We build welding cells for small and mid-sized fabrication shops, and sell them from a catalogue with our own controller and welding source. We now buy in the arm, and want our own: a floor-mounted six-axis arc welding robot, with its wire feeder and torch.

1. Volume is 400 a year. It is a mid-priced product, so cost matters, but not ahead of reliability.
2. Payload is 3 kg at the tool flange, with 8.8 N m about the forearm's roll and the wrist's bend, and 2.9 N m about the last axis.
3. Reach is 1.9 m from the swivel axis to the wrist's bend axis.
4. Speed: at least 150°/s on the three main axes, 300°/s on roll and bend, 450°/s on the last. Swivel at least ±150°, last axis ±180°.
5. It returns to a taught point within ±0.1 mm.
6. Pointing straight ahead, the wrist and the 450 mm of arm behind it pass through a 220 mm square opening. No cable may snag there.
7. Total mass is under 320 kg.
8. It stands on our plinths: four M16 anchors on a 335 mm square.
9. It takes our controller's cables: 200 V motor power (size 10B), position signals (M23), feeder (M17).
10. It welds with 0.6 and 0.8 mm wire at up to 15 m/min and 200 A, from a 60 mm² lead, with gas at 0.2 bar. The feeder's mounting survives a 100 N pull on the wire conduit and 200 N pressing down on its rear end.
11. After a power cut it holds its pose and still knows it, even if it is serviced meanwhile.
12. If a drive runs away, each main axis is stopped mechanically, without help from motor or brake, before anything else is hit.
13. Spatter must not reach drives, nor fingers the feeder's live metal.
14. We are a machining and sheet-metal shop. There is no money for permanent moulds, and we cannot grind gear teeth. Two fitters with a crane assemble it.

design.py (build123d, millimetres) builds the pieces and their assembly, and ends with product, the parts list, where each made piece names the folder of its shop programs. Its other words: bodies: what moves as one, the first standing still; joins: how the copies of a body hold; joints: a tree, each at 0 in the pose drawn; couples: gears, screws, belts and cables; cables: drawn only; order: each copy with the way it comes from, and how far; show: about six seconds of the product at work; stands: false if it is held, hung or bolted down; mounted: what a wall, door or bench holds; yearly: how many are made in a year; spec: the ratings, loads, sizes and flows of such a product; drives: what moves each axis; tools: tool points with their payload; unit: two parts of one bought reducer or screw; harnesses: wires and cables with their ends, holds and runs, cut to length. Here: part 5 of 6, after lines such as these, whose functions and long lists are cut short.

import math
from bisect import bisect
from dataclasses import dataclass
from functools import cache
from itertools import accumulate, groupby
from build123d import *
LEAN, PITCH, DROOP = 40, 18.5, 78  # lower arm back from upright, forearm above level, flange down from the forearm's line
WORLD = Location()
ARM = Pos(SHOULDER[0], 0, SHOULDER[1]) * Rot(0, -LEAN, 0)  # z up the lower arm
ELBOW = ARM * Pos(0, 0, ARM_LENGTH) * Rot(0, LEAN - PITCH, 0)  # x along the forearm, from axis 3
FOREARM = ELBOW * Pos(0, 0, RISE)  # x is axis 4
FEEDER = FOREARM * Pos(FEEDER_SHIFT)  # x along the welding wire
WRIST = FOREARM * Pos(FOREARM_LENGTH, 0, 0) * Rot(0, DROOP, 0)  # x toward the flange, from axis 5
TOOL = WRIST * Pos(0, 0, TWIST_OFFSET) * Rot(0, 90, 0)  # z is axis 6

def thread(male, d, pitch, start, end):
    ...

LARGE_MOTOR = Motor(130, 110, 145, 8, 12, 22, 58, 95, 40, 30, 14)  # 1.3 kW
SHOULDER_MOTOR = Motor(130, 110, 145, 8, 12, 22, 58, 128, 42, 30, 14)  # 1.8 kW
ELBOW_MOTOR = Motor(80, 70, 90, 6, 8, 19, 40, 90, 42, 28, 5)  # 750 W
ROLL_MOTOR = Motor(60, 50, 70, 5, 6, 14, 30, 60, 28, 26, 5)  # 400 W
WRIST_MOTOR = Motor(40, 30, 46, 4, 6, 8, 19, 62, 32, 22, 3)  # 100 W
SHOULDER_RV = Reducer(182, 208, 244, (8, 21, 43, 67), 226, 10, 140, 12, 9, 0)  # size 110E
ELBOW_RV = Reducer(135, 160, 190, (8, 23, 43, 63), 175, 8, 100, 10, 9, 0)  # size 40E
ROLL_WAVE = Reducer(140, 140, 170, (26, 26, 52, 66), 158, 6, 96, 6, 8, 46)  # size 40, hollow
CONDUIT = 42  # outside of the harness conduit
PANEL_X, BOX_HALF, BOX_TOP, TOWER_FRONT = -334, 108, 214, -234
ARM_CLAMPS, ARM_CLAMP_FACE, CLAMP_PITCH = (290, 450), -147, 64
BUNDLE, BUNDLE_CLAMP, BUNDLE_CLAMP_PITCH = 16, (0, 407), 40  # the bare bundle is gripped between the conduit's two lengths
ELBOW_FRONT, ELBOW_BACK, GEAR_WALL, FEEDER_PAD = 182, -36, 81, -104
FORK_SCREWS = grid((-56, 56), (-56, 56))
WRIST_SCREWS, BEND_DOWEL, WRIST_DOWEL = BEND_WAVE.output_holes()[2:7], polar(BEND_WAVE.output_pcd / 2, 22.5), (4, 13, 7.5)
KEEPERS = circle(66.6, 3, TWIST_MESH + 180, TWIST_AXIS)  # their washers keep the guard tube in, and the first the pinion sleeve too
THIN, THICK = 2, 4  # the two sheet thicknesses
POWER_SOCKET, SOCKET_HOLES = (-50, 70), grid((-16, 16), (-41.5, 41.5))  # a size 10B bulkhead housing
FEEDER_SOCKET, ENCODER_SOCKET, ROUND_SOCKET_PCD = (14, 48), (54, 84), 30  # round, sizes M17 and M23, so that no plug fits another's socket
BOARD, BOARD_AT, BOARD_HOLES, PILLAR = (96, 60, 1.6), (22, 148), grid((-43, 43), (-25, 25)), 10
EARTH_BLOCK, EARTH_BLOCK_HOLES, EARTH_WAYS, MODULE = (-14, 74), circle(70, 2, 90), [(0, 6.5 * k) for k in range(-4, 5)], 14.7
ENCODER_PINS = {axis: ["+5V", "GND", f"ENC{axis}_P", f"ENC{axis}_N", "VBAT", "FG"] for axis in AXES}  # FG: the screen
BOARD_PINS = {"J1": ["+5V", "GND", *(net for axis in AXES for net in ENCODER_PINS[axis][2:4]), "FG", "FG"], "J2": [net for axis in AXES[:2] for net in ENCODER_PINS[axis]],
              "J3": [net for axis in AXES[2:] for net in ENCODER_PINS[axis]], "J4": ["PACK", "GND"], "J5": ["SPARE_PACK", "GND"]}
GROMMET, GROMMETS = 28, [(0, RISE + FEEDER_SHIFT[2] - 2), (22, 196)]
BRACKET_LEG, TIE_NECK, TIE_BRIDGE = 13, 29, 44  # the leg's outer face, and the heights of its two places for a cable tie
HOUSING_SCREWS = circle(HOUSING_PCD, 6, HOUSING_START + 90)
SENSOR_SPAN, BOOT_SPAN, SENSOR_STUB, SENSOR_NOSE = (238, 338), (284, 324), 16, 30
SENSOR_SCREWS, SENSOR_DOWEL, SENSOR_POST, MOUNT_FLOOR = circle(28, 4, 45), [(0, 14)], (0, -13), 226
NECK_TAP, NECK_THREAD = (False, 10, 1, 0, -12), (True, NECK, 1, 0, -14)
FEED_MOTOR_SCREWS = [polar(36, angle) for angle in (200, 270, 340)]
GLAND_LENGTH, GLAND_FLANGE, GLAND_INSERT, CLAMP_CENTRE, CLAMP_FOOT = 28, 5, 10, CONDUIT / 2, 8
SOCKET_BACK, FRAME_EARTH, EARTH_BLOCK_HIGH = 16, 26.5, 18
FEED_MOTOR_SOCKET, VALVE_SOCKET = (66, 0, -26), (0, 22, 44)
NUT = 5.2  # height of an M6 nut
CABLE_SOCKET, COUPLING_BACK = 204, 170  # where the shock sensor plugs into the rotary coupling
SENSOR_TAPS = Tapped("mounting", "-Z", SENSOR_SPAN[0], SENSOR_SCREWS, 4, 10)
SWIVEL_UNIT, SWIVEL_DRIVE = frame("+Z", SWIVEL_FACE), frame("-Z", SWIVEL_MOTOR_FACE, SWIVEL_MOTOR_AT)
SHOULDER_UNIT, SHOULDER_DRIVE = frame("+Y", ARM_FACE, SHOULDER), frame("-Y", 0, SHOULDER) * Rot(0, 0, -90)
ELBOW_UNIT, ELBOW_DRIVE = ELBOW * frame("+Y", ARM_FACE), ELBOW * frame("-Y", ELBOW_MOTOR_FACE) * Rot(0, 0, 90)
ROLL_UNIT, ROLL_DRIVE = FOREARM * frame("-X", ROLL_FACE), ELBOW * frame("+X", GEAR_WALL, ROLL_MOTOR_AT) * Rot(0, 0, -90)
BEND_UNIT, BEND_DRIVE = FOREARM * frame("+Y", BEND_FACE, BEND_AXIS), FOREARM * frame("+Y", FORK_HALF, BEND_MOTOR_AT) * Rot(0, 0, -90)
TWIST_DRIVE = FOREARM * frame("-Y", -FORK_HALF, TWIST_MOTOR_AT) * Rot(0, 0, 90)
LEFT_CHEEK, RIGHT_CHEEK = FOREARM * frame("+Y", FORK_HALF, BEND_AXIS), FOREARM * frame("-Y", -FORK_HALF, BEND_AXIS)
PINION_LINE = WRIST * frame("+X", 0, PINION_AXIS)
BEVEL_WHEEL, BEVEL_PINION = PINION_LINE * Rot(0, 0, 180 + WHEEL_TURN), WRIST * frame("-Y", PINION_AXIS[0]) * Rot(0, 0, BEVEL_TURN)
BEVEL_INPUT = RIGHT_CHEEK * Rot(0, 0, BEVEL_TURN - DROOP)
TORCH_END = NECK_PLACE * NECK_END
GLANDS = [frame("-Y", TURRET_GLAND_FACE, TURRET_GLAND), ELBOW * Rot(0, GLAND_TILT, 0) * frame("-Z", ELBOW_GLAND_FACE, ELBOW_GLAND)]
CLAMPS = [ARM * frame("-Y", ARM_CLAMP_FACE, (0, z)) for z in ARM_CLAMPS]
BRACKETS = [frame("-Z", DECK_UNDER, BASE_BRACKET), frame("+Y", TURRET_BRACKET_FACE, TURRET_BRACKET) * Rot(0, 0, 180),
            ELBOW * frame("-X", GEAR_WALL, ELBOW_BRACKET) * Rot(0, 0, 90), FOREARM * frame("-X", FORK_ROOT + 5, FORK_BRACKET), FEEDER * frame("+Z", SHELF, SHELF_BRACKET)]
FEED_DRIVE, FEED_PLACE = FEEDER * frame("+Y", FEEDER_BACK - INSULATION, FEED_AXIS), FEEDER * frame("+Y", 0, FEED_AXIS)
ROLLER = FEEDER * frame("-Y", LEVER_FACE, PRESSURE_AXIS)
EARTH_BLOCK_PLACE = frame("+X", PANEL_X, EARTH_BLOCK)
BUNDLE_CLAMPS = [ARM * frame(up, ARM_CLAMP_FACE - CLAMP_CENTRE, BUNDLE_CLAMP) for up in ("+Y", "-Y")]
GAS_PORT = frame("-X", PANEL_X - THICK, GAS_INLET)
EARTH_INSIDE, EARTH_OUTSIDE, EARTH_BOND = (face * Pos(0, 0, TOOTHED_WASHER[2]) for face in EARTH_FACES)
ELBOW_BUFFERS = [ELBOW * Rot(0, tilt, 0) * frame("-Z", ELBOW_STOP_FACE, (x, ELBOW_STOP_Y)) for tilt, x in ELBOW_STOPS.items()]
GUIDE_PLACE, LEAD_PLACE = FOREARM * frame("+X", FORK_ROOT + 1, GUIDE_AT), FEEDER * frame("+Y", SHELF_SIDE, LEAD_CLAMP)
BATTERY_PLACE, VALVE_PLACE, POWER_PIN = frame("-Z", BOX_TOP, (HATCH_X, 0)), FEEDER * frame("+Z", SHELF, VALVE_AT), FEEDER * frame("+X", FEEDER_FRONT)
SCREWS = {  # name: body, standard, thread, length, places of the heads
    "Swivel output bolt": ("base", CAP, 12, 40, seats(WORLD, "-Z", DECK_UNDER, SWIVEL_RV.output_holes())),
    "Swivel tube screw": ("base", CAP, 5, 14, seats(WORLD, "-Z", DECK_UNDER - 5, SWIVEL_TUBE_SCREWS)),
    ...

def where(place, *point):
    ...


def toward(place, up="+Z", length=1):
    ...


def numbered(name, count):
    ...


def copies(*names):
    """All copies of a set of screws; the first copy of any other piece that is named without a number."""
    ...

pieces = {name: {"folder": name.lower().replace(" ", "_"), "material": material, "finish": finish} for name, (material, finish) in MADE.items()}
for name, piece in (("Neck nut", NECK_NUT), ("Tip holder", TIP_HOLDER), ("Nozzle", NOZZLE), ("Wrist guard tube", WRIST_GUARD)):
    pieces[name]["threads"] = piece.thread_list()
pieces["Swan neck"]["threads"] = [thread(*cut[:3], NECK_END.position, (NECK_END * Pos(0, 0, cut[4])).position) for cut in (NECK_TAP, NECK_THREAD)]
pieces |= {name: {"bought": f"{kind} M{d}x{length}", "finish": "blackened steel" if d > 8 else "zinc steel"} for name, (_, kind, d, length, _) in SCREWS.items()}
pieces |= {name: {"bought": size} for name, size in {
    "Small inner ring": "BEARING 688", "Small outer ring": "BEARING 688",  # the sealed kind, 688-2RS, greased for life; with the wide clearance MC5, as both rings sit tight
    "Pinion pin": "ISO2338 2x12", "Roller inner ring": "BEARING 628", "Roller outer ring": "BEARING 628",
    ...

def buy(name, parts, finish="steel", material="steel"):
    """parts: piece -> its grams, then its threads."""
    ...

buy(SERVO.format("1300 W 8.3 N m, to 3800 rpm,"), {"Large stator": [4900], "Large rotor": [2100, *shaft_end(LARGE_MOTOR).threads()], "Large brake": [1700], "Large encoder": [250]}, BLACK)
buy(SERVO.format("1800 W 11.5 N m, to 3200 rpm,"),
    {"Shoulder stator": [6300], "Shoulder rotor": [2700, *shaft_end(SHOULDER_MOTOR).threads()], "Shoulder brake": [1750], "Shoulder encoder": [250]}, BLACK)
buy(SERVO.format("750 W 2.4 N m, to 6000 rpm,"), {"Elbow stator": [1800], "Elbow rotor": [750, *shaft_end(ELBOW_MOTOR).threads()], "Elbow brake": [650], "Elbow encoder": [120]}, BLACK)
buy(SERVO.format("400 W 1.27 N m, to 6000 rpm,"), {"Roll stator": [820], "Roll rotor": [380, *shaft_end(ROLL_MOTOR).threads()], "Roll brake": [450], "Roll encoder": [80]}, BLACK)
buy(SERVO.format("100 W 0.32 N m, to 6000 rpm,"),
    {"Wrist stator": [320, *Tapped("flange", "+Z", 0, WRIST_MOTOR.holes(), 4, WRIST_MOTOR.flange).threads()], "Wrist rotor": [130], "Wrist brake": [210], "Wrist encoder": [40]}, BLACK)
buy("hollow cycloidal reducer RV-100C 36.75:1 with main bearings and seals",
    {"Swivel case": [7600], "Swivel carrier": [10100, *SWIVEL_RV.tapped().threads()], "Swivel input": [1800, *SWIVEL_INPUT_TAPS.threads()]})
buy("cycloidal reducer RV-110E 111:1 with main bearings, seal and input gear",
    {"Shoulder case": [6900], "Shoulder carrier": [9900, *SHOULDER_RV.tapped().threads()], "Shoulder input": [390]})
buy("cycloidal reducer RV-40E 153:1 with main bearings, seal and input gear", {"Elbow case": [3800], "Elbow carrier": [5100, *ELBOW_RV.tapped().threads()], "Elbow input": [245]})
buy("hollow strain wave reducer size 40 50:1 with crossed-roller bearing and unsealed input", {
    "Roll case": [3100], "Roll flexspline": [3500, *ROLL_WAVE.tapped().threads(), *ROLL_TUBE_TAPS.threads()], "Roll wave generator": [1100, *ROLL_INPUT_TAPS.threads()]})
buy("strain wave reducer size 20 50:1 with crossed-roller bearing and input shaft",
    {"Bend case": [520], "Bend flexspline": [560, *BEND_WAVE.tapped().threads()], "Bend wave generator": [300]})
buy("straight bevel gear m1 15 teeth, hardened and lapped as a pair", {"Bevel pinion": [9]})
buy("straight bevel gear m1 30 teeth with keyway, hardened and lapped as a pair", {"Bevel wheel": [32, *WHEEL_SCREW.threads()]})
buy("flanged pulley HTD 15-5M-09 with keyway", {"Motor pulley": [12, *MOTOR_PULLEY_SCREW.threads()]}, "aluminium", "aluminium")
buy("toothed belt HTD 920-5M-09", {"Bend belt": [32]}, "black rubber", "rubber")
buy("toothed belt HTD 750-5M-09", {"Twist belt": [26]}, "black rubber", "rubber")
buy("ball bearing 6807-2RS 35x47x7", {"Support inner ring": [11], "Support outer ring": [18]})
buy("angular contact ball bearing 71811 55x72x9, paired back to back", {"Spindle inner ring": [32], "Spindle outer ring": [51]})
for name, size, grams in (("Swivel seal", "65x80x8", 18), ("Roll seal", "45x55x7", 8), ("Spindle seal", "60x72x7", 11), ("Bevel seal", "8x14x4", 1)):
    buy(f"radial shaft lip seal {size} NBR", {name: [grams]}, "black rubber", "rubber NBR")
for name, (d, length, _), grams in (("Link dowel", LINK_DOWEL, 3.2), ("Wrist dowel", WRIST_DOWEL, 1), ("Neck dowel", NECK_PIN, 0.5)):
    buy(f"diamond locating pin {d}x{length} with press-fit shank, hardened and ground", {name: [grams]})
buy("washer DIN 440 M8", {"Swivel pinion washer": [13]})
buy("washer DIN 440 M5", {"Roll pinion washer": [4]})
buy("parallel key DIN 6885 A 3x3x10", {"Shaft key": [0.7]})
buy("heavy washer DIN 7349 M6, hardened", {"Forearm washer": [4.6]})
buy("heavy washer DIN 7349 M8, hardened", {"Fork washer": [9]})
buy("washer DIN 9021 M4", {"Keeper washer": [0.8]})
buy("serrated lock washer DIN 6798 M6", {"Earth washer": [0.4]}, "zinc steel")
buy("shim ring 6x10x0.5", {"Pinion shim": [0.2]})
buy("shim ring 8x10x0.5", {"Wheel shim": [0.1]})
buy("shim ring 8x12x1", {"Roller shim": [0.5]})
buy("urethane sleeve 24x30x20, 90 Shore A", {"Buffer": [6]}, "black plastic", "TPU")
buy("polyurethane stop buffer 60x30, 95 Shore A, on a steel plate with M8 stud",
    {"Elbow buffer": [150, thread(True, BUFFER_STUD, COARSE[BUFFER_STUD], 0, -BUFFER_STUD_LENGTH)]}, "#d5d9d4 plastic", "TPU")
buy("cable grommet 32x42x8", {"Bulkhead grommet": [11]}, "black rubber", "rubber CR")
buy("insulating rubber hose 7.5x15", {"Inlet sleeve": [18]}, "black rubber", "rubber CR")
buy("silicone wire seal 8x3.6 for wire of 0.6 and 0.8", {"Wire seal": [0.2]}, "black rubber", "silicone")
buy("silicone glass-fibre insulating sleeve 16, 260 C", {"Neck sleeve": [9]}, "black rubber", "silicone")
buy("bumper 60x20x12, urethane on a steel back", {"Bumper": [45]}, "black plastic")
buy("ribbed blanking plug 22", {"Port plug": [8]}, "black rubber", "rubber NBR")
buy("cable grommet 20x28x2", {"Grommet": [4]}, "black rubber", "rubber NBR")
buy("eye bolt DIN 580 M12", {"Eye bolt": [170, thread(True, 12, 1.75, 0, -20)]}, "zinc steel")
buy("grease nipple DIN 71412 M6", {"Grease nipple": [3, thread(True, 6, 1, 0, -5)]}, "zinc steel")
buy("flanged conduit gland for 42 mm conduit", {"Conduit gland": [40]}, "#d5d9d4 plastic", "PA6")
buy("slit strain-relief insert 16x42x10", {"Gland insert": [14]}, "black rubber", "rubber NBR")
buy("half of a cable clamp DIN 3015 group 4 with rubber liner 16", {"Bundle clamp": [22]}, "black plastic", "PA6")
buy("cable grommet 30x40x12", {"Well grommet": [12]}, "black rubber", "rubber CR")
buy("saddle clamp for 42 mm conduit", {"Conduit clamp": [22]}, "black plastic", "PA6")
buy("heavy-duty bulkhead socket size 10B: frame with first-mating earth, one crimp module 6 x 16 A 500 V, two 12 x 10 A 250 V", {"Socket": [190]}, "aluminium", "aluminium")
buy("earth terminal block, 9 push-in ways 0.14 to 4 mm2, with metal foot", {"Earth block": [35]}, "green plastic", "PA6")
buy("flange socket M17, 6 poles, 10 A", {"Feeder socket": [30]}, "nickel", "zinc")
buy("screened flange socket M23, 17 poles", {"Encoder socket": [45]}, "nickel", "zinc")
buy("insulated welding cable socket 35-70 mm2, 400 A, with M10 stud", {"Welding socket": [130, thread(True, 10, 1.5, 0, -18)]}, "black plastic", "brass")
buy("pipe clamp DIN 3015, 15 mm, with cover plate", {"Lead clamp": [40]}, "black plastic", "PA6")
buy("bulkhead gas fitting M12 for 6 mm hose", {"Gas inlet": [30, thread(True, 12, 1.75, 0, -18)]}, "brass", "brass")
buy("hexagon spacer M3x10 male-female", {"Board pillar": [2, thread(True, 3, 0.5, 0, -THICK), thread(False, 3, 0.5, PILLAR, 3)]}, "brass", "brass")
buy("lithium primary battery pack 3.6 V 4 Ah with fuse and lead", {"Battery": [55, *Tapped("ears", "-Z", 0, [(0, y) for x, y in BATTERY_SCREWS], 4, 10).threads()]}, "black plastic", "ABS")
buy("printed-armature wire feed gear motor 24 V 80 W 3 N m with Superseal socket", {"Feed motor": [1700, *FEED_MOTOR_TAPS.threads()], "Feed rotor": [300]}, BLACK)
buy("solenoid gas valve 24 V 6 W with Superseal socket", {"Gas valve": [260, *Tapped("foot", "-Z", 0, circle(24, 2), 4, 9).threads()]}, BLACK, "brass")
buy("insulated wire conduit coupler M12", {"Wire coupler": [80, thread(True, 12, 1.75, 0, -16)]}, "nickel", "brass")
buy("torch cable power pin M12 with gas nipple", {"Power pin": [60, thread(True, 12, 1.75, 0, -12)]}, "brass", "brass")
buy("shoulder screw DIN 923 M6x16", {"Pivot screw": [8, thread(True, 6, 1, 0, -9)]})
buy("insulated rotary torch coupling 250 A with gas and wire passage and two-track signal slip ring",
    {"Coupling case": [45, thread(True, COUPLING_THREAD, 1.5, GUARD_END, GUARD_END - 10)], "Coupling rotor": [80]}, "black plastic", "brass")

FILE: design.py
buy("coaxial torch shock sensor with insulated current tube, neck socket, boot and break contact",
    {"Shock sensor": [520, *SENSOR_TAPS.threads(), thread(True, SENSOR_NOSE, 1.5, SENSOR_SPAN[1], BOOT_SPAN[1])], "Sensor boot": [25]}, "#7c827e paint", "aluminium")
pieces["Sensor boot"] |= {"finish": "black rubber", "material": "rubber CR"}
pieces["Neck O-ring"]["material"] = "rubber FKM"
pieces["Lifting hole screw"]["finish"] = "zinc steel"
buy("nozzle insulator M16x1 to M22x1.5, glass-bonded mica, 500 C",
    {"Nozzle insulator": [13, thread(True, 22, 1.5, 2.8, -12.5), thread(False, *NECK_THREAD[1:3], -12, 0)]}, "#55585a plastic", "ceramic")
buy("contact tip M6 for 0.8 wire", {"Contact tip": [12, thread(True, 6, 1, 0, -7)]}, "copper", "copper")


def motor(size, number=1, rotor=False):
    return [f"{size} {part}-{number}" for part in ("stator", "brake", "encoder", "rotor")[:3 + rotor]]


def bearing(size, number=1):
    return [f"{size} {part} ring-{number}" for part in ("inner", "outer")]


SHOULDER_WASHERS, ELBOW_WASHERS = numbered("Shoulder hub washer", SHOULDER_RV.output_count), numbered("Elbow hub washer", ELBOW_RV.output_count)
WRIST_WASHERS, HOUSING_WASHERS = numbered("Wrist washer", len(WRIST_SCREWS)), numbered("Housing washer", len(HOUSING_SCREWS))
ROOT_WASHERS, FORK_WASHERS, KEEPER_WASHERS = numbered("Forearm washer", ROLL_WAVE.output_count), numbered("Fork washer", len(FORK_SCREWS)), numbered("Keeper washer", len(KEEPERS))
MOTOR_BUSHES, MOTOR_WASHERS = (numbered(name, len(FEED_MOTOR_SCREWS)) for name in ("Motor bush", "Motor washer"))
BODIES = {
    "base": [],
    "turret": ["Turret", "Swivel case", "Swivel seal", *motor("Large"), *motor("Shoulder"), "Buffer-1", "Buffer-2", "Port plug-1", "Port plug-2", "Eye bolt",
               "Grease nipple-1", "Conduit gland-1", "Shoulder case", "Harness bracket-2", "Stop pin-1", "Stop pin-2", "Well cover", "Well grommet", "Gland insert-1",
               "Motor hood", "Hood roof", "Hood foot"],
    "swivel input": ["Swivel input", "Swivel gear"],
    "swivel rotor": ["Large rotor-1", "Swivel pinion", "Swivel pinion washer"],
    "shoulder rotor": ["Shoulder rotor", "Shoulder input"],
    "lower arm": ["Lower arm", "Shoulder carrier", "Elbow carrier", "Conduit clamp-1", "Conduit clamp-2", "Arm cover", "Hub cap", "Bumper",
                  "Bundle clamp-1", "Bundle clamp-2", *SHOULDER_WASHERS, *ELBOW_WASHERS],
    "elbow": ["Elbow housing", "Elbow case", *motor("Elbow"), *motor("Roll"), "Motor cover", "Junction lid", "Rear cover", "Grommet-1", "Grommet-2", "Roll case",
              "Roll seal", "Grease nipple-2", "Conduit gland-2", "Harness bracket-3", "Feeder bracket", "Insulating plate", "Insulating bush-1", "Insulating bush-2",
              "Feeder washer-1", "Feeder washer-2", "Feeder body", "Feed motor", "Pressure lever", "Pivot screw", "Roller shim", "Roller inner ring", "Tension rod", "Tension spring", "Tension knob",
              "Inlet guide", "Outlet guide", "Power pin", "Welding socket", "Inlet stand", "Wire coupler", "Coupler nut-2", "Gas valve", "Harness bracket-5",
              "Bracket plate", "Lock nut-3", "Lock nut-4", "Lock nut-5", "Lock nut-6", "Lock nut-7", "Lock nut-8", "Lead clamp", "Feeder cover", "Inlet sleeve",
              "Wire seal", "Motor insulator", "Spring cup", "Gland insert-2", "Elbow buffer-1", "Elbow buffer-2", *MOTOR_BUSHES, *MOTOR_WASHERS],
    "elbow rotor": ["Elbow rotor", "Elbow input"],
    "roll input": ["Roll wave generator", "Roll gear"],
    "roll rotor": ["Roll rotor", "Roll pinion", "Roll pinion washer"],
    "feed rotor": ["Feed rotor", "Roll hub", "Feed roll"],
    "pressure roller": ["Roller outer ring"],
    "forearm": ["Forearm tube", "Roll flexspline", "Roll guard tube", "Fork", "Right cover", "Left cover", *motor("Wrist"), *motor("Wrist", 2), "Motor plate-1",
                "Motor plate-2", "Bend belt", "Twist belt", "Bend case", "Bevel carrier", "Small outer ring-1", "Small outer ring-2", "Support inner ring", "Harness bracket-4",
                "Cable guide", "Bulkhead grommet", "Bevel seal", "Link dowel-1", "Link dowel-2", *ROOT_WASHERS, *FORK_WASHERS],
    "bend input": ["Bend wave generator", "Driven pulley-1"],
    "bend rotor": ["Wrist rotor-1", "Motor pulley-1"],
    "wrist": ["Wrist body", "Bend flexspline", "Support outer ring", "Pinion sleeve", "Small outer ring-3", "Small outer ring-4", "Spindle housing",
              "Spindle outer ring-1", "Spindle outer ring-2", "Spindle seal", "Wrist guard tube", "Guard O-ring", "Wrist dowel-1", "Wrist dowel-2",
              "Coupling case", *KEEPER_WASHERS, *WRIST_WASHERS, *HOUSING_WASHERS],
    "bevel input": ["Bevel shaft", "Bevel pinion", "Pinion shim", "Driven pulley-2", "Small inner ring-1", "Small inner ring-2", "Pinion pin", "Shaft key-1", "Wheel shim-2"],
    "twist rotor": ["Wrist rotor-2", "Motor pulley-2"],
    "pinion shaft": ["Pinion shaft", "Bevel wheel", "Wheel shim", "Small inner ring-3", "Small inner ring-4", "Shaft key-2"],
    "flange": ["Spindle", "Twist gear", "Spindle inner ring-1", "Spindle inner ring-2", "Tool dowel", "Torch mount", "Shock sensor", "Torch body", "Spindle spacer", "Coupling rotor",
               "Tool dowel-2", "Sensor boot", "Neck dowel", "Neck O-ring", "Neck nut", "Nut cover", "Swan neck", "Neck sleeve", "Tip holder", "Contact tip", "Nozzle insulator", "Nozzle"],
}


def hinge(name, on, moves, place, up="+Z", span=None, posed=0):
    """span counts from the reference pose; posed is the joint's angle as drawn."""
    return {"name": name, "type": "hinge", "on": on, "moves": moves, "at": where(place), "axis": toward(place, up)} | ({"range": [v - posed for v in span]} if span else {})


def put(names, place=WORLD, up="+Z", travel=60):
    return {"put": copies(*([names] if isinstance(names, str) else names)), "from": toward(place, up), "travel": travel}


def led(name, place, *moves):
    """A piece that leaves its place by these moves (way, length) in turn."""
    return {"put": copies(name), "path": [toward(place, up, length) for up, length in moves]}


def drive_in(name):
    return put(name, SCREWS[name][-1][0], travel=SCREWS[name][3] + 6)


def aside(name, first, *following):
    return {"group": name, "steps": [{"put": put(first)["put"]}, *following]}


def wrist_drive(axis, number, place):
    return [aside(f"{axis} motor", motor("Wrist", number, True), put(f"Motor plate-{number}", place), drive_in(f"{axis} motor screw"),
                  put(f"Motor pulley-{number}", place), drive_in(f"{axis} shaft screw")),
            put(f"@{axis} motor", place, travel=140), drive_in(f"{axis} plate screw"), {"put": copies(f"{axis} belt"), "in_place": "wound"}]  # an endless belt, slipped on and tensioned by the plate


ORDER = [
    {"put": ["Base-1"]}, put("Harness bracket-1", BRACKETS[0], travel=90), drive_in("Base bracket screw"), put("Earth washer-3", up="-Z"), drive_in("Earth screw"),
    aside("swivel reducer", ["Swivel case", "Swivel carrier", "Swivel input"], put("Swivel gear"), drive_in("Swivel gear screw")),
    aside("turret", "Turret", put("Swivel seal", up="-Z", travel=90), put("@swivel reducer", up="-Z", travel=90), drive_in("Swivel case bolt"),
          put("Stop pin-1", up="-Z"), put("Buffer-1", up="-Z"), put("Stop pin-2", up="-Y"), put("Buffer-2", up="-Y"),
          put("Harness bracket-2", BRACKETS[1], travel=280), drive_in("Turret bracket screw"), led("Well grommet", WORLD, ("-X", 16), ("+Y", 200)),
          put("Eye bolt", travel=30), drive_in("Lifting hole screw")),
    put("@turret", travel=140), drive_in("Swivel output bolt"), put("Swivel guard tube", up="-Z", travel=240), drive_in("Swivel tube screw"),
    aside("swivel motor", motor("Large", 1, True), put("Swivel pinion", SWIVEL_DRIVE), put("Swivel pinion washer", SWIVEL_DRIVE), drive_in("Swivel pinion screw")),
    put("@swivel motor", travel=510), drive_in("Swivel motor screw"),
    put(["Shoulder case", "Shoulder carrier"], up="-Y", travel=90), drive_in("Shoulder case bolt"),
    aside("shoulder motor", motor("Shoulder", 1, True), put("Shoulder input", SHOULDER_DRIVE), drive_in("Shoulder draw bolt")),
    put("@shoulder motor", up="+Y", travel=120), drive_in("Shoulder motor screw"),
    put("Conduit gland-1", GLANDS[0]), put("Gland insert-1", GLANDS[0]), drive_in("Turret gland screw"), put("Port plug-1", up="-Y"), put("Port plug-2", up="+X"), put("Grease nipple-1"),
    put("Lower arm", up="-Y", travel=90), put(SHOULDER_WASHERS, up="-Y"), drive_in("Shoulder hub bolt"),
    put("Hub cap", up="-Y", travel=80), drive_in("Hub cap screw"), put("Bumper", ARM, "+X"), drive_in("Bumper screw"), put("Bundle clamp-1", up="-Y", travel=70),
    aside("roll reducer", ["Roll case", "Roll flexspline", "Roll wave generator"], put("Roll gear", ROLL_UNIT), drive_in("Roll gear screw")),
    aside("roll motor", motor("Roll", 1, True), put("Roll pinion", ROLL_DRIVE), put("Roll pinion washer", ROLL_DRIVE), drive_in("Roll pinion screw")),
    aside("elbow motor", motor("Elbow", 1, True), put("Elbow input", ELBOW_DRIVE), drive_in("Elbow draw bolt")),
    aside("elbow", "Elbow housing", put(["Elbow case", "Elbow carrier"], up="-Y", travel=180), drive_in("Elbow case bolt"),
          put("@elbow motor", up="+Y", travel=180), drive_in("Elbow motor screw"), put("Roll seal", ELBOW, "-X", 150),
          put("@roll reducer", ELBOW, "+X", 100), drive_in("Roll case screw"), put("Roll guard tube", ELBOW, "+X", 120), drive_in("Roll tube screw"),
          put("@roll motor", ELBOW, "-X", 180), drive_in("Roll motor screw"), put("Harness bracket-3", BRACKETS[2], travel=140), drive_in("Elbow bracket screw"),
          put("Conduit gland-2", GLANDS[1]), put("Gland insert-2", GLANDS[1]), drive_in("Elbow gland screw"), put("Grease nipple-2", ELBOW),
          *[put(f"Elbow buffer-{k + 1}", place, travel=20) for k, place in enumerate(ELBOW_BUFFERS)]),
    led("@elbow", ELBOW, ("+Y", 42), ("+Z", 240)), put(ELBOW_WASHERS, up="-Y"), drive_in("Elbow hub bolt"),
    aside("forearm tube", "Forearm tube", put("Link dowel-1", FOREARM, "-X")), put("@forearm tube", FOREARM, "+X"),
    *[led(name, ROLL_UNIT, ("-Z", 30), ((-u, -v, 0), 0.5), ("-Z", 300)) for name, (u, v) in zip(ROOT_WASHERS, ROLL_WAVE.output_holes())], drive_in("Forearm screw"),
    aside("pinion cartridge", "Pinion sleeve", put(bearing("Small", 3), PINION_LINE, "-Z"), put(bearing("Small", 4), PINION_LINE), put("Pinion shaft", PINION_LINE, travel=150),
          put("Wheel shim-1", PINION_LINE, "-Z"), put("Shaft key-2", BEVEL_WHEEL, "+X")),
    aside("spindle", "Spindle housing", put(bearing("Spindle", 1), TOOL, "-Z"), put("Spindle spacer", TOOL), put(bearing("Spindle", 2), TOOL), put("Spindle seal", TOOL),
          put("Spindle", TOOL), put("Twist gear", TOOL, "-Z"), drive_in("Twist gear screw"), put("Tool dowel", TOOL)),
    aside("guard tube", "Wrist guard tube", put("Guard O-ring", TOOL, travel=20)),
    aside("wrist", "Wrist body", put("Wrist dowel-1", up="+Y"), led("Bevel wheel", WRIST, ("-X", 4), ("-Y", 60)), put("Wrist dowel-2", TOOL),
          put("@pinion cartridge", PINION_LINE, travel=170), put("@guard tube", TOOL), put(KEEPER_WASHERS, TOOL), drive_in("Keeper screw"), drive_in("Sleeve screw"),
          drive_in("Bevel wheel screw"), put(bearing("Support"), up="-Y"), put("@spindle", TOOL), put(HOUSING_WASHERS, TOOL),
          drive_in("Spindle housing screw"), drive_in("Wrist grease plug"), drive_in("Wrist vent plug")),
    aside("bevel shaft", "Bevel shaft", put("Pinion shim", up="+Y"), put("Bevel pinion", up="+Y"), put("Pinion pin", BEVEL_PINION, "+X")),
    # A tube anvil backs the first inner ring through the empty seal bore; the seal then goes on over a sleeve that covers the keyseat
    aside("bevel cartridge", "Bevel carrier", put(bearing("Small", 1), up="+Y"), put("@bevel shaft", up="+Y"), put("Bevel seal", up="-Y"), put(bearing("Small", 2), up="-Y"),
          put("Wheel shim-2", up="-Y"), put("Shaft key-1", BEVEL_INPUT, "+X")),
    aside("fork", "Fork", put("Link dowel-2", FOREARM, "-X"), put("Harness bracket-4", BRACKETS[3]), drive_in("Fork bracket screw"), put("Bulkhead grommet", GUIDE_PLACE), put("@wrist", WRIST, "+X", 130),
          put(["Bend case", "Bend flexspline", "Bend wave generator"], up="+Y"), drive_in("Bend case screw"), put(WRIST_WASHERS, up="-Y", travel=115),
          put("Wrist screw", up="-Y", travel=115), put("@bevel cartridge", up="-Y"), drive_in("Carrier screw"), put("Driven pulley-1", up="+Y"), drive_in("Bend pulley screw"),
          put("Driven pulley-2", up="-Y"), drive_in("Twist pulley screw"), *wrist_drive("Bend", 1, BEND_DRIVE), *wrist_drive("Twist", 2, TWIST_DRIVE),
          put("Cable guide", GUIDE_PLACE, "-Z", 360), drive_in("Cable guide screw")),
    put("@fork", FOREARM, "+X"),
    *[led(f"Fork {part}-{k + 1}", FOREARM, ("-X", 40), ((0, y, z), 1)) for part in ("washer", "screw") for k, (y, z) in enumerate(FORK_SCREWS)],
    put(["Conduit clamp-1", "Conduit clamp-2"], up="-Y", travel=70), drive_in("Clamp screw"), put("Bundle clamp-2", up="-Y"), drive_in("Bundle clamp screw"),
    put(["Coupling case", "Coupling rotor"], TOOL),
    aside("neck nut", "Neck nut", put("Nut cover", TOOL)),
    aside("neck", "Swan neck", put("Torch body", TOOL, "-Z"), put("Neck dowel", TOOL, "-Z"), put("Neck O-ring", TOOL, "-Z"),
          *[{"put": copies(name), "along": "Swan neck-1"} for name in ("@neck nut", "Neck sleeve")],
          put("Nozzle insulator", TORCH_END), put("Tip holder", TORCH_END), put("Contact tip", TORCH_END), put("Nozzle", TORCH_END, travel=100)),
    aside("sensor", "Torch mount", put("Tool dowel-2", TOOL), put(["Shock sensor", "Sensor boot"], TOOL), drive_in("Sensor screw")),
    put("@sensor", TOOL), drive_in("Tool screw"), put("@neck", TOOL),
    aside("panel", "Connector panel", put(["Socket", "Feeder socket", "Encoder socket"], up="-X"), drive_in("Socket screw"), drive_in("Round socket screw"),
          put("Gas inlet", up="-X"), put("Coupler nut-1", up="+X"), put("Earth stud", up="-X"), put("Earth washer-1", up="+X"), put("Earth washer-2", up="-X"),
          put("Earth nut-1", up="+X"), put("Earth nut-2", up="-X"), put("Lock nut-1", up="+X"), put("Lock nut-2", up="-X"), put("Earth block", up="+X"), drive_in("Earth block screw"),
          put(numbered("Board pillar", len(BOARD_HOLES)), up="+X"), put("Encoder board", up="+X"), drive_in("Board screw")),
    put("@panel", up="-X"), drive_in("Panel screw"),
    aside("rear cover", "Rear cover", put(["Grommet-1", "Grommet-2"], ELBOW, "-X")), put("@rear cover", ELBOW, "-X"), drive_in("Rear cover screw"),
    aside("lever", "Pressure lever", put("Roller shim", ROLLER), put(bearing("Roller"), ROLLER), drive_in("Roller screw")),
    aside("power pin", "Power pin", put("Wire seal", ELBOW, "-X")),
    aside("feeder", "Feeder body", put("Outlet guide", ELBOW, "+X", 90), put("Inlet guide", ELBOW, "-X", 80), put("Inlet sleeve", ELBOW, "-X", 130), put("@power pin", ELBOW, "+X"),
          put(MOTOR_BUSHES, up="+Y"), put("Motor insulator", up="-Y"), put(["Feed motor", "Feed rotor"], up="-Y"), put(MOTOR_WASHERS, up="+Y"), drive_in("Feed motor screw"),
          put("Roll hub", up="+Y"), drive_in("Roll hub screw"), put("Feed roll", up="+Y"), drive_in("Feed roll screw"), put("@lever", up="+Y"),
          put("Pivot screw", up="+Y"), put("Tension rod", ELBOW), put("Tension spring", ELBOW), put("Spring cup", ELBOW), put("Tension knob", ELBOW), put("Welding socket", up="+Y")),
    aside("shelf", "Feeder bracket", put("Bracket plate", ELBOW, "+X"), put("Gas valve", ELBOW), drive_in("Valve screw"), put("Harness bracket-5", ELBOW), drive_in("Shelf bracket screw")),
    put("@shelf", ELBOW, "-X"), drive_in("Feeder bracket screw"), put("Lead clamp", up="+Y"), drive_in("Lead clamp screw"), put(["Lock nut-7", "Lock nut-8"], up="-Y", travel=20),
    put("Insulating plate", ELBOW), put("@feeder", ELBOW, travel=200), put(["Insulating bush-1", "Insulating bush-2"], ELBOW, travel=150),
    put(["Feeder washer-1", "Feeder washer-2"], ELBOW, travel=150), drive_in("Feeder screw"), put(["Lock nut-3", "Lock nut-4"], ELBOW, "-Z", 120),
    aside("inlet", "Inlet stand", put("Wire coupler", ELBOW, "-X"), put("Coupler nut-2", ELBOW, "+X")), put("@inlet", ELBOW, "-X"), drive_in("Stand screw"),
    put(["Lock nut-5", "Lock nut-6"], ELBOW, "-Z"), put("Feeder cover", up="+Y", travel=100), drive_in("Feeder cover screw"),
    aside("hatch", "Battery hatch", put("Battery", up="-Z"), drive_in("Battery screw")), put("@hatch"), drive_in("Hatch screw"),
    put("Harness tray", up="-Z"), drive_in("Tray screw"), led("Well cover", WORLD, ("+Z", 90), ("-X", 260)), drive_in("Well cover screw"),
    *map(drive_in, ("Swivel grease plug", "Swivel drain plug", "Shoulder vent plug", "Elbow grease plug", "Elbow vent plug", "Roll vent plug")),  # after greasing
    aside("motor hood", "Motor hood", led("Hood roof", WORLD, ((-1, 0, 1), 60)), put("Hood foot", up="-Y")), put("@motor hood", up="+Y", travel=210), drive_in("Motor hood screw"),
    put("Arm cover", up="-Y"), drive_in("Arm cover screw"), put("Junction lid", up="-Y"), drive_in("Junction lid screw"),
    put("Motor cover", up="+Y", travel=90), drive_in("Motor cover screw"),
    put("Left cover", up="+Y"), drive_in("Left cover screw"), put("Right cover", up="-Y"), drive_in("Right cover screw"),
    drive_in("Left drain screw"), drive_in("Right drain screw"),
]


# ---------------------------------------------------------------- wiring
def end(on, by, place, at, out, **more):
    return {"on": copies(on)[0], "by": by, "at": where(place, *at), "out": toward(place, out), **more}


def tie(number, bundle, along="+X", inside=False):
    """Across a bracket the bundle is tied to its bridge, along it to its neck."""
    place, side = BRACKETS[number - 1], -THIN - bundle / 2 if inside else bundle / 2
    return {"tie": f"Harness bracket-{number}", "at": where(place, 0, BRACKET_LEG + side, TIE_BRIDGE if along == "+X" else TIE_NECK), "along": toward(place, along)}


def via(place, *points):
    return [where(place, *at) for at in points]


# Neighbouring motors have plugs of different pole counts, so that none fits the other's socket
SERVOS = {  # axis: pieces, copy, sizes, place, power and encoder plugs, mm2 and A of a phase, A of the brake, the board's socket and its pins before
    "S": ("Large", 1, LARGE_MOTOR, SWIVEL_DRIVE, "M23 6", "M12 8", 2.5, 10.7, 0.45, "J2", 0),
    "L": ("Shoulder", 1, SHOULDER_MOTOR, SHOULDER_DRIVE, "M23 8", "M12 12", 4, 13, 0.45, "J2", 6),
    "U": ("Elbow", 1, ELBOW_MOTOR, ELBOW_DRIVE, "Mini-Fit 2x3", "Nano-Fit 2x3", 0.75, 4.4, 0.35, "J3", 0),
    "R": ("Roll", 1, ROLL_MOTOR, ROLL_DRIVE, "Micro-Fit 2x3", "Nano-Fit 2x4", 0.5, 2.8, 0.3, "J3", 6),
    "B": ("Wrist", 1, WRIST_MOTOR, BEND_DRIVE, "Micro-Fit 2x3", "Nano-Fit 2x3", 0.25, 0.9, 0.25, "J3", 12),
    "T": ("Wrist", 2, WRIST_MOTOR, TWIST_DRIVE, "Micro-Fit 2x4", "Nano-Fit 2x4", 0.25, 0.9, 0.25, "J3", 18),
}


def panel_end(socket, at, columns, rows, pitch, **rating):
    x, (y, z) = PANEL_X - THICK + SOCKET_BACK, at
    return end(socket, "solder", WORLD, (x, y, z), "+X",
               pins={str(n + 1): [x, y + pitch * (n % columns - (columns - 1) / 2), z + pitch * ((rows - 1) / 2 - n // columns)] for n in range(columns * rows)}, **rating)


def earth_end(ways):
    mouths = [where(EARTH_BLOCK_PLACE, *at, EARTH_BLOCK_HIGH) for at in ways]
    return end("Earth block", "spring", EARTH_BLOCK_PLACE, (0, (ways[0][1] + ways[-1][1]) / 2, EARTH_BLOCK_HIGH), "+Z", pins={str(n): at for n, at in enumerate(mouths, 1)}, mm2=4)


def encoder_cable(axis, start, first, finish, last):
    """first, last: the pins before the axis's own, at its start and its finish. The screen's drain wire has the sixth pin."""
    return {"kind": "3x2x0.14 screened twisted-pair robot cable", "d": 4, "from": start, "to": finish,
            "cores": [[net, str(first + pin), str(last + pin), colour, 0.09 if pin < 3 else 0.01]
                      for pin, (net, colour) in enumerate(zip(ENCODER_PINS[axis], ("red", "black", "blue", "white", "orange", "grey")), 1)]}

ENDS = {
    **{module: panel_end("Socket", (POWER_SOCKET[0], POWER_SOCKET[1] + k * MODULE), columns, 2, pitch, amps=amps, mm2=mm2) for module, k, columns, pitch, amps, mm2 in (
        ("large phases", 0, 3, 7, 16, 4), ("small phases", 1, 6, 4.8, 10, 2.5), ("brakes", -1, 6, 4.8, 10, 2.5))},
    "motor earths": earth_end(EARTH_WAYS[:6]), "feeder": panel_end("Feeder socket", FEEDER_SOCKET, 3, 2, 3.5),
    **{ref: {"board": "Encoder board-1", "ref": ref} for ref in ("J2", "J3")},
    "gas inlet": end("Gas inlet", "fitting", GAS_PORT, (0, 0, -18), "-Z"),
    "feed motor": end("Feed motor", "Superseal 2", FEED_DRIVE, FEED_MOTOR_SOCKET, "+X", after="@feeder", keyed="by the length of its branch"),
    "valve coil": end("Gas valve", "Superseal 2", VALVE_PLACE, VALVE_SOCKET, "+Y", after="@feeder", keyed="by the length of its branch"),
    "valve in": end("Gas valve", "fitting", VALVE_PLACE, (10, 24, 14), "+Y"),
    "valve out": end("Gas valve", "fitting", VALVE_PLACE, (-10, 24, 14), "+Y"),
    "gas nipple": end("Power pin", "fitting", POWER_PIN, (22, 0, 10), "+X"),
}
EARTH_ENDS = {
    "block": earth_end(EARTH_WAYS[6:]),
    "bond": end("Earth screw", "ring M6", EARTH_BOND, (0, 0, 0), "-X", row=toward(EARTH_BOND)),
    "frame": end("Socket", "ferrule", WORLD, (PANEL_X - THICK + SOCKET_BACK, POWER_SOCKET[0], POWER_SOCKET[1] + FRAME_EARTH), "+X"),  # the socket's first-mating contact
    "stud": end("Earth stud", "ring M6", EARTH_INSIDE, (0, 0, NUT), "-Y", row=toward(EARTH_INSIDE)),  # its lug lies between nut and lock nut
}
WRIST_ENDS = {}
TORCH_ENDS = {"feeder": end("Power pin", "fitting", POWER_PIN, (0, 0, 20), "+Z"), "torch": end("Coupling case", "fitting", TOOL, (0, 0, COUPLING_BACK), "-Z"),
              "sensor": end("Coupling case", "JST PH 2", TOOL, (*SENSOR_POST, COUPLING_BACK), "-Z", row=toward(TOOL, "+X"))}
PLUG_PAIRS = [("wrist power", "Wrist", WRIST_ENDS, "Elbow housing", "Micro-Fit 2x6", (151, -165, 186)),  # in the junction box
              ("wrist encoders", "Wrist", WRIST_ENDS, "Elbow housing", "Nano-Fit 2x6", (151, -140, 188)),
              ("shock contact", "Torch cable", TORCH_ENDS, "Rear cover", "JST SM 2", (ELBOW_BACK - 7, 46, 232))]
for name, harness, ends, on, plug, at in PLUG_PAIRS:
    ENDS[name] = end(on, plug, ELBOW, at, "-Z", row=toward(ELBOW, "+Y"), mates=f"{harness}.{name}", after="@feeder")
    ends[name] = end(on, plug, ELBOW, at, "+Z", row=toward(ELBOW, "+Y"), mates=f"Arm.{name}", after="@feeder")
PAIR = ((1, "+", "red"), (2, "-", "blue"))
WIRES = [[f"{net}{sign}", f"feeder.{2 * k + pin}", f"{unit}.{pin}", f"{size} mm2 flex {colour}", amps]
         for k, (net, unit, size, amps) in enumerate((("FEED", "feed motor", 0.75, 4), ("VALVE", "valve coil", 0.5, 0.25), ("SHOCK", "shock contact", 0.25, 0.02)))
         for pin, sign, colour in PAIR]
CABLES, WRIST_CABLES = [{"kind": "black PU hose", "d": 6, "from": a, "to": b} for a, b in (("gas inlet", "valve in"), ("valve out", "gas nipple"))], []
for k, (axis, (size, number, m, place, power_plug, encoder_plug, mm2, amps, brake_amps, ref, before)) in enumerate(SERVOS.items()):
    marks, ends = {"row": toward(place, "+Y")}, WRIST_ENDS if m is WRIST_MOTOR else ENDS
    power, encoder, shift = f"{axis} power", f"{axis} encoder", 6 * (number - 1)
    ends[power] = end(f"{size} stator-{number}", power_plug, place, m.power_mouth(), "+X", **marks)
    ends[encoder] = end(f"{size} encoder-{number}", encoder_plug, place, m.encoder_mouth(), "+X", **marks)
    leads = [*((f"M{k + 1}_{phase}", mm2, colour, amps) for phase, colour in zip("UVW", ("red", "white", "blue"))), ("PE", mm2, "green-yellow", 0),
             (f"M{k + 1}_BRAKE+", 0.25, "yellow", brake_amps), (f"M{k + 1}_BRAKE-", 0.25, "black", brake_amps)]
    if m is WRIST_MOTOR:
        WRIST_CABLES += [encoder_cable(axis, "wrist encoders", shift, encoder, 0),
                         {"kind": "6x0.25 robot cable", "d": 5.2, "from": "wrist power", "to": power,
                          "cores": [[net, str(shift + pin), str(pin), colour, current] for pin, (net, _, colour, current) in enumerate(leads, 1)]}]
        power, encoder = "wrist power", "wrist encoders"
    module, first = ("large phases", 3 * k) if k < 2 else ("small phases", 3 * k - 6)
    sources = [*(f"{module}.{first + pin}" for pin in (1, 2, 3)), f"motor earths.{k + 1}", f"brakes.{2 * k + 1}", f"brakes.{2 * k + 2}"]
    WIRES += [[net, source, f"{power}.{shift + pin}", f"{area} mm2 flex {colour}", current] for pin, (source, (net, area, colour, current)) in enumerate(zip(sources, leads), 1)]
    CABLES.append(encoder_cable(axis, ref, before, encoder, shift))
HOLDS = {
    "base tie": tie(1, 23), "turret tie": tie(2, 17, inside=True), "shelf tie": tie(5, 11),
    **{f"gland {k + 1}": {"by": f"Conduit gland-{k + 1}", "at": where(place, 0, 0, GLAND_LENGTH / 2), "along": toward(place)} for k, place in enumerate(GLANDS)},
    **{f"clamp {k + 1}": {"by": f"Conduit clamp-{k + 1}", "at": where(place, 0, 0, CLAMP_CENTRE), "along": toward(ARM)} for k, place in enumerate(CLAMPS)},
    "arm grip": {"by": "Bundle clamp-2", "at": where(BUNDLE_CLAMPS[1]), "along": toward(ARM)},
    "power": {"at": [-262, -38, 66], "along": [1, 0, 0]},
    "bay": {"at": where(ELBOW, 50, -85, 196), "along": toward(ELBOW, (-0.2, 1, -0.1))},
    "trunk": {"at": where(ELBOW, 30, 42, 120), "along": toward(ELBOW, "-Z")},
    "rear": {"at": where(ELBOW, ELBOW_BACK - 8, *GROMMETS[1]), "along": toward(ELBOW, "-X")},
}
COVERED_RUNS = {
    f"sleeve {CONDUIT - 1}": [  # the soft conduit along the lower arm
        ["gland 1", 626, [-10, -156, 297], [36, -170, 304], [82, -176, 351], [107, -180, 445], [92, -176, 531], [44, -170, 622], "clamp 1"],
        ["clamp 2", 497, *via(ARM, (-24, -168, 570), (-70, -170, 660), (-78, -170, 740), (-14, -162, 808)), "gland 2"]],
    "ties": [["feeder", 206, [-280, 38, 56], [-238, 48, 52], [-204, 10, 36], "base tie"], ["J3", 240, [-252, 6, 130], [-224, 0, 50], "base tie"]],
    "sleeve": [
        ["power", 142, [-220, -46, 50], [-204, -8, 32], "base tie"],
        ["turret tie", 220, [126, -2, 296], [162, 10, 294], [188, 64, 292], "S power"], ["turret tie", 180, [126, 6, 304], [156, 22, 306], [156, 70, 324], "L power"],
        ["gland 2", 220, *via(ELBOW, (108, -166, 174), (98, -164, 208), (68, -128, 206)), "bay"]],
}
RUNS = [
    *[{"via": run, "cover": cover} for cover, runs in COVERED_RUNS.items() for run in runs],
    # The strands of axis 1 lie loose and greased. They loop on the tray, one bundle to each side of the axis, before they rise in the guard tube: that spreads their twist
    ["base tie", 780, [-112, -6, 20], [-66, -76, 16], [6, -116, 16], [68, -92, 16], [56, -36, 24], [10, -8, 76], [10, -6, 150], [10, 2, 244], [30, 6, 298], "turret tie"],
    ["base tie", 860, [-116, 40, 20], [-70, 104, 16], [10, 138, 16], [78, 108, 16], [56, 46, 24], [-4, 12, 76], [-8, 10, 150], [-10, 4, 244], [-24, 4, 284],
     [-36, -26, 300], "gland 1"],
    ["clamp 1", BUNDLE_CLAMP[1] - ARM_CLAMPS[0], "arm grip", ARM_CLAMPS[1] - BUNDLE_CLAMP[1], "clamp 2"],
    ["large phases", 62, "power"], ["small phases", 65, "power"], ["brakes", 64, "power"], ["motor earths", 65, "power"],
    ["J2", 224, [-254, -4, 116], [-228, -6, 48], "base tie"], ["gas inlet", 250, [-264, -62, 142], [-240, -52, 95], [-212, -30, 42], "base tie"],
    ["turret tie", 230, [126, -2, 311], [152, 14, 326], [128, 56, 376], [124, 96, 384], "S encoder"], ["turret tie", 330, [126, -8, 305], [172, 30, 314], [164, 160, 340], "L encoder"],
    ["gland 2", 115, "wrist power"], ["gland 2", 116, "wrist encoders"], ["rear", 70, *via(ELBOW, (-62, 36, 196)), "shock contact"],
    ["bay", 190, *via(ELBOW, (52, -30, 184), (42, 20, 180), (32, 42, 160)), "trunk"],
    ["trunk", 75, "U power"], ["trunk", 135, *via(ELBOW, (24, 72, 86), (6, 118, 80)), "U encoder"],
    ["trunk", 90, *via(ELBOW, (36, 24, 78)), "R power"], ["trunk", 136, *via(ELBOW, (16, 28, 72), (-16, 6, 72)), "R encoder"],
    ["bay", 175, *via(ELBOW, (36, -36, 188), (2, 12, 186)), "rear"],
    ["rear", 120, *via(FEEDER, (-80, 2, -52), (-70, -34, -42)), "feed motor"], ["rear", 228, *via(FEEDER, (-130, 36, -54), (-200, 40, -52)), "shelf tie"],
    ["shelf tie", 270, *via(FEEDER, (-190, 48, -52), (-112, 52, -52), (-86, 54, -24)), "gas nipple"],
    ["shelf tie", 85, "valve in"], ["shelf tie", 92, "valve out"], ["shelf tie", 55, "valve coil"],
]
BREAKOUT = 8  # from each fitting of the torch cable to its sleeve
HARNESSES = [
    {"name": "Wrist", "after": "Twist belt-1", "ends": WRIST_ENDS, "cables": WRIST_CABLES,  # plugged and tied in the fork on the bench
     "holds": {"fork tie": tie(4, 11, "-Z"), "elbow tie": tie(3, 11, "-Z") | {"after": "@fork"}},
     "runs": [["elbow tie", 440, *via(FOREARM, (100, 14, 0), (190, 12, 6), (320, 22, 20)), "fork tie"],
              ["fork tie", 150, *via(FOREARM, (520, 10, 26), (550, 28, 22)), "B power"], ["fork tie", 235, *via(FOREARM, (520, -8, 26), (630, -28, 20)), "T power"],
              ["fork tie", 148, *via(FOREARM, (520, -12, 24), (548, -32, 18)), "B encoder"], ["fork tie", 235, *via(FOREARM, (520, 12, 24), (630, 34, 16)), "T encoder"],
              ["elbow tie", 345, *via(ELBOW, (14, 18, 200), (-4, -10, 202), (26, -50, 216), (48, -100, 226), (100, -156, 238)), "wrist power"],
              ["elbow tie", 320, *via(ELBOW, (18, 18, 198), (2, -10, 200), (34, -50, 212), (58, -98, 220), (100, -128, 234)), "wrist encoders"]]},
    {"name": "Arm", "after": "@fork", "ends": ENDS, "holds": HOLDS, "runs": RUNS, "wires": WIRES, "cables": CABLES},
    {"name": "Earth", "after": "@fork", "ends": EARTH_ENDS,
     "runs": [["block", 200, [-276, -34, 96], [-236, -58, 66], "bond"], ["block", 75, [-288, -32, 98], "frame"], ["block", 115, [-284, -34, 104], [-306, -62, 106], "stud"]],
     "wires": [["PE", f"block.{way}", f"{lug}.1", "4 mm2 flex green-yellow"] for way, lug in enumerate(("bond", "frame", "stud"), 1)]},
    {"name": "Encoder socket", "after": "Encoder board-1",
     "ends": {"socket": panel_end("Encoder socket", ENCODER_SOCKET, 4, 4, 3.5), "board": {"board": "Encoder board-1", "ref": "J1"}},
     "runs": [{"via": ["socket", 95, [-284, 48, 108], "board"], "cover": "twisted"}],
     "wires": [[net, f"socket.{pin}", f"board.{pin}", "0.25 mm2 flex " + {"+5V": "red", "GND": "black", "FG": "grey"}.get(net, ("white", "blue")[pin % 2]), 0.55 if pin < 3 else 0.01]
               for pin, net in enumerate(BOARD_PINS["J1"], 1)]},
    {"name": "Battery", "after": "@hatch", "ends": {"pack": end("Battery", "lead", BATTERY_PLACE, (0, 0, 18), "+Z"), "board": {"board": "Encoder board-1", "ref": "J4"}},
     "runs": [["pack", 110, [-270, -10, 165], [-290, -18, 160], "board"]],
     "wires": [[net, f"pack.{pin}", f"board.{pin}", f"AWG24 {colour}", 0.01] for pin, net, colour in zip((1, 2), BOARD_PINS["J4"], ("red", "black"))]},
    {"name": "Torch cable", "after": "Clamp screw-1", "ends": TORCH_ENDS,  # the shock sensor's pair lies under its sleeve, and comes out behind each fitting
     "holds": {"rear breakout": {"at": where(POWER_PIN, 0, 0, 20 + BREAKOUT), "along": toward(POWER_PIN)},
               "front breakout": {"at": where(TOOL, 0, 0, COUPLING_BACK - BREAKOUT), "along": toward(TOOL)}},
     "runs": [["feeder", BREAKOUT, "rear breakout"], ["shock contact", 80, *via(ELBOW, (-56, 28, 262)), "rear breakout"],
              ["front breakout", BREAKOUT, "torch"], ["front breakout", 30, "sensor"],
              {"via": ["rear breakout", 1206, *via(FOREARM, (80, -6, 4), (200, -6, 0), (480, 0, -4), (700, 0, -3), (890, 0, 6), (960, 0, -20)), *via(WRIST, (100, 0, 30)), "front breakout"],
               "cover": "sleeve"}],
     "wires": [[f"SHOCK{sign}", f"shock contact.{pin}", f"sensor.{pin}", f"0.14 mm2 flex PTFE {colour}", 0.02] for pin, sign, colour in PAIR],
     "cables": [{"kind": "black torsion-rated welding torch hose with 35 mm2 copper braid and wire liner", "d": 14, "from": "feeder", "to": "torch"}]},  # only the roll twists it
]

product = {
    "name": "Six-axis hollow-wrist arc welding robot",
    "yearly": 400,
    "pieces": pieces,
    "bodies": {body: copies(*names, *[name for name in SCREWS if SCREWS[name][0] == body]) for body, names in BODIES.items()},
    "joins": [[*copies(a, b), kind] for kind, pairs in {
        "press": [("Swivel seal", "Turret"), ("Roll seal", "Elbow housing"), ("Spindle seal", "Spindle housing"), ("Port plug-1", "Turret"), ("Port plug-2", "Turret"),
                  ("Wrist guard tube", "Wrist body"), ("Small outer ring-1", "Bevel carrier"), ("Small outer ring-2", "Bevel carrier"),
                  ("Small outer ring-3", "Pinion sleeve"), ("Small outer ring-4", "Pinion sleeve"), ("Support outer ring", "Wrist body"), ("Support inner ring", "Bevel carrier"),
                  ("Spindle outer ring-1", "Spindle housing"), ("Spindle outer ring-2", "Spindle housing"), ("Spindle inner ring-1", "Spindle"), ("Spindle inner ring-2", "Spindle"),
                  ("Small inner ring-1", "Bevel shaft"), ("Small inner ring-2", "Bevel shaft"), ("Small inner ring-4", "Pinion shaft"),
                  ("Tool dowel", "Spindle"), ("Tool dowel-2", "Torch mount"), ("Neck dowel", "Torch body"), ("Wrist dowel-1", "Wrist body"), ("Wrist dowel-2", "Wrist body"),
                  ("Link dowel-1", "Forearm tube"), ("Link dowel-2", "Fork"), ("Pinion pin", "Bevel shaft"), ("Bevel seal", "Bevel carrier"),
                  ("Shaft key-1", "Bevel shaft"), ("Shaft key-2", "Pinion shaft"), ("Coupling rotor", "Shock sensor"), ("Gland insert-1", "Conduit gland-1"), ("Gland insert-2", "Conduit gland-2"),
                  ("Inlet sleeve", "Inlet guide"), ("Stop pin-1", "Turret"), ("Stop pin-2", "Turret")],
        "weld": [("Bracket plate", "Feeder bracket"), ("Hood roof", "Motor hood"), ("Hood foot", "Motor hood")],  # MAG fillets
        "solder": [("Torch body", "Swan neck")],  # silver-brazed by torch
        "glue": [("Inlet guide", "Feeder body"), ("Outlet guide", "Feeder body"), ("Tension rod", "Feeder body"), ("Small inner ring-3", "Pinion shaft"),  # retaining compound
                 ("Buffer-1", "Stop pin-1"), ("Buffer-2", "Stop pin-2")],
        "snap": [("Grommet-1", "Rear cover"), ("Grommet-2", "Rear cover"), ("Well grommet", "Turret"), ("Nut cover", "Neck nut")]}.items() for a, b in pairs],
    "joints": [
        hinge("swivel", "base", "turret", SWIVEL_UNIT, span=(-170, 170)),
        hinge("shoulder", "turret", "lower arm", SHOULDER_UNIT, span=(-110, 155), posed=-LEAN),
        hinge("elbow", "lower arm", "elbow", ELBOW_UNIT, "-Z", (-86, 150), PITCH - LEAN),
        hinge("roll", "elbow", "forearm", ROLL_UNIT, "-Z", (-150, 150)),
        hinge("bend", "forearm", "wrist", BEND_UNIT, "-Z", (-45, 180), 90 - DROOP),
        hinge("twist", "wrist", "flange", TOOL * Pos(0, 0, 175), span=(-200, 200)),
        hinge("feed", "elbow", "feed rotor", FEED_DRIVE),
        *[hinge(body, on, body, place) for body, on, place in (
            ("swivel input", "turret", SWIVEL_UNIT), ("swivel rotor", "turret", SWIVEL_DRIVE), ("shoulder rotor", "turret", SHOULDER_UNIT),
            ("elbow rotor", "elbow", ELBOW_UNIT), ("roll input", "elbow", ROLL_UNIT), ("roll rotor", "elbow", ROLL_DRIVE), ("bend input", "forearm", BEND_UNIT),
            ("bend rotor", "forearm", BEND_DRIVE), ("pinion shaft", "wrist", PINION_LINE), ("bevel input", "wrist", RIGHT_CHEEK),
            ("twist rotor", "forearm", TWIST_DRIVE), ("pressure roller", "elbow", ROLLER))],
        # The bevel input's bearings sit in the fork, on the bend axis; its turn is counted from the wrist
    ],
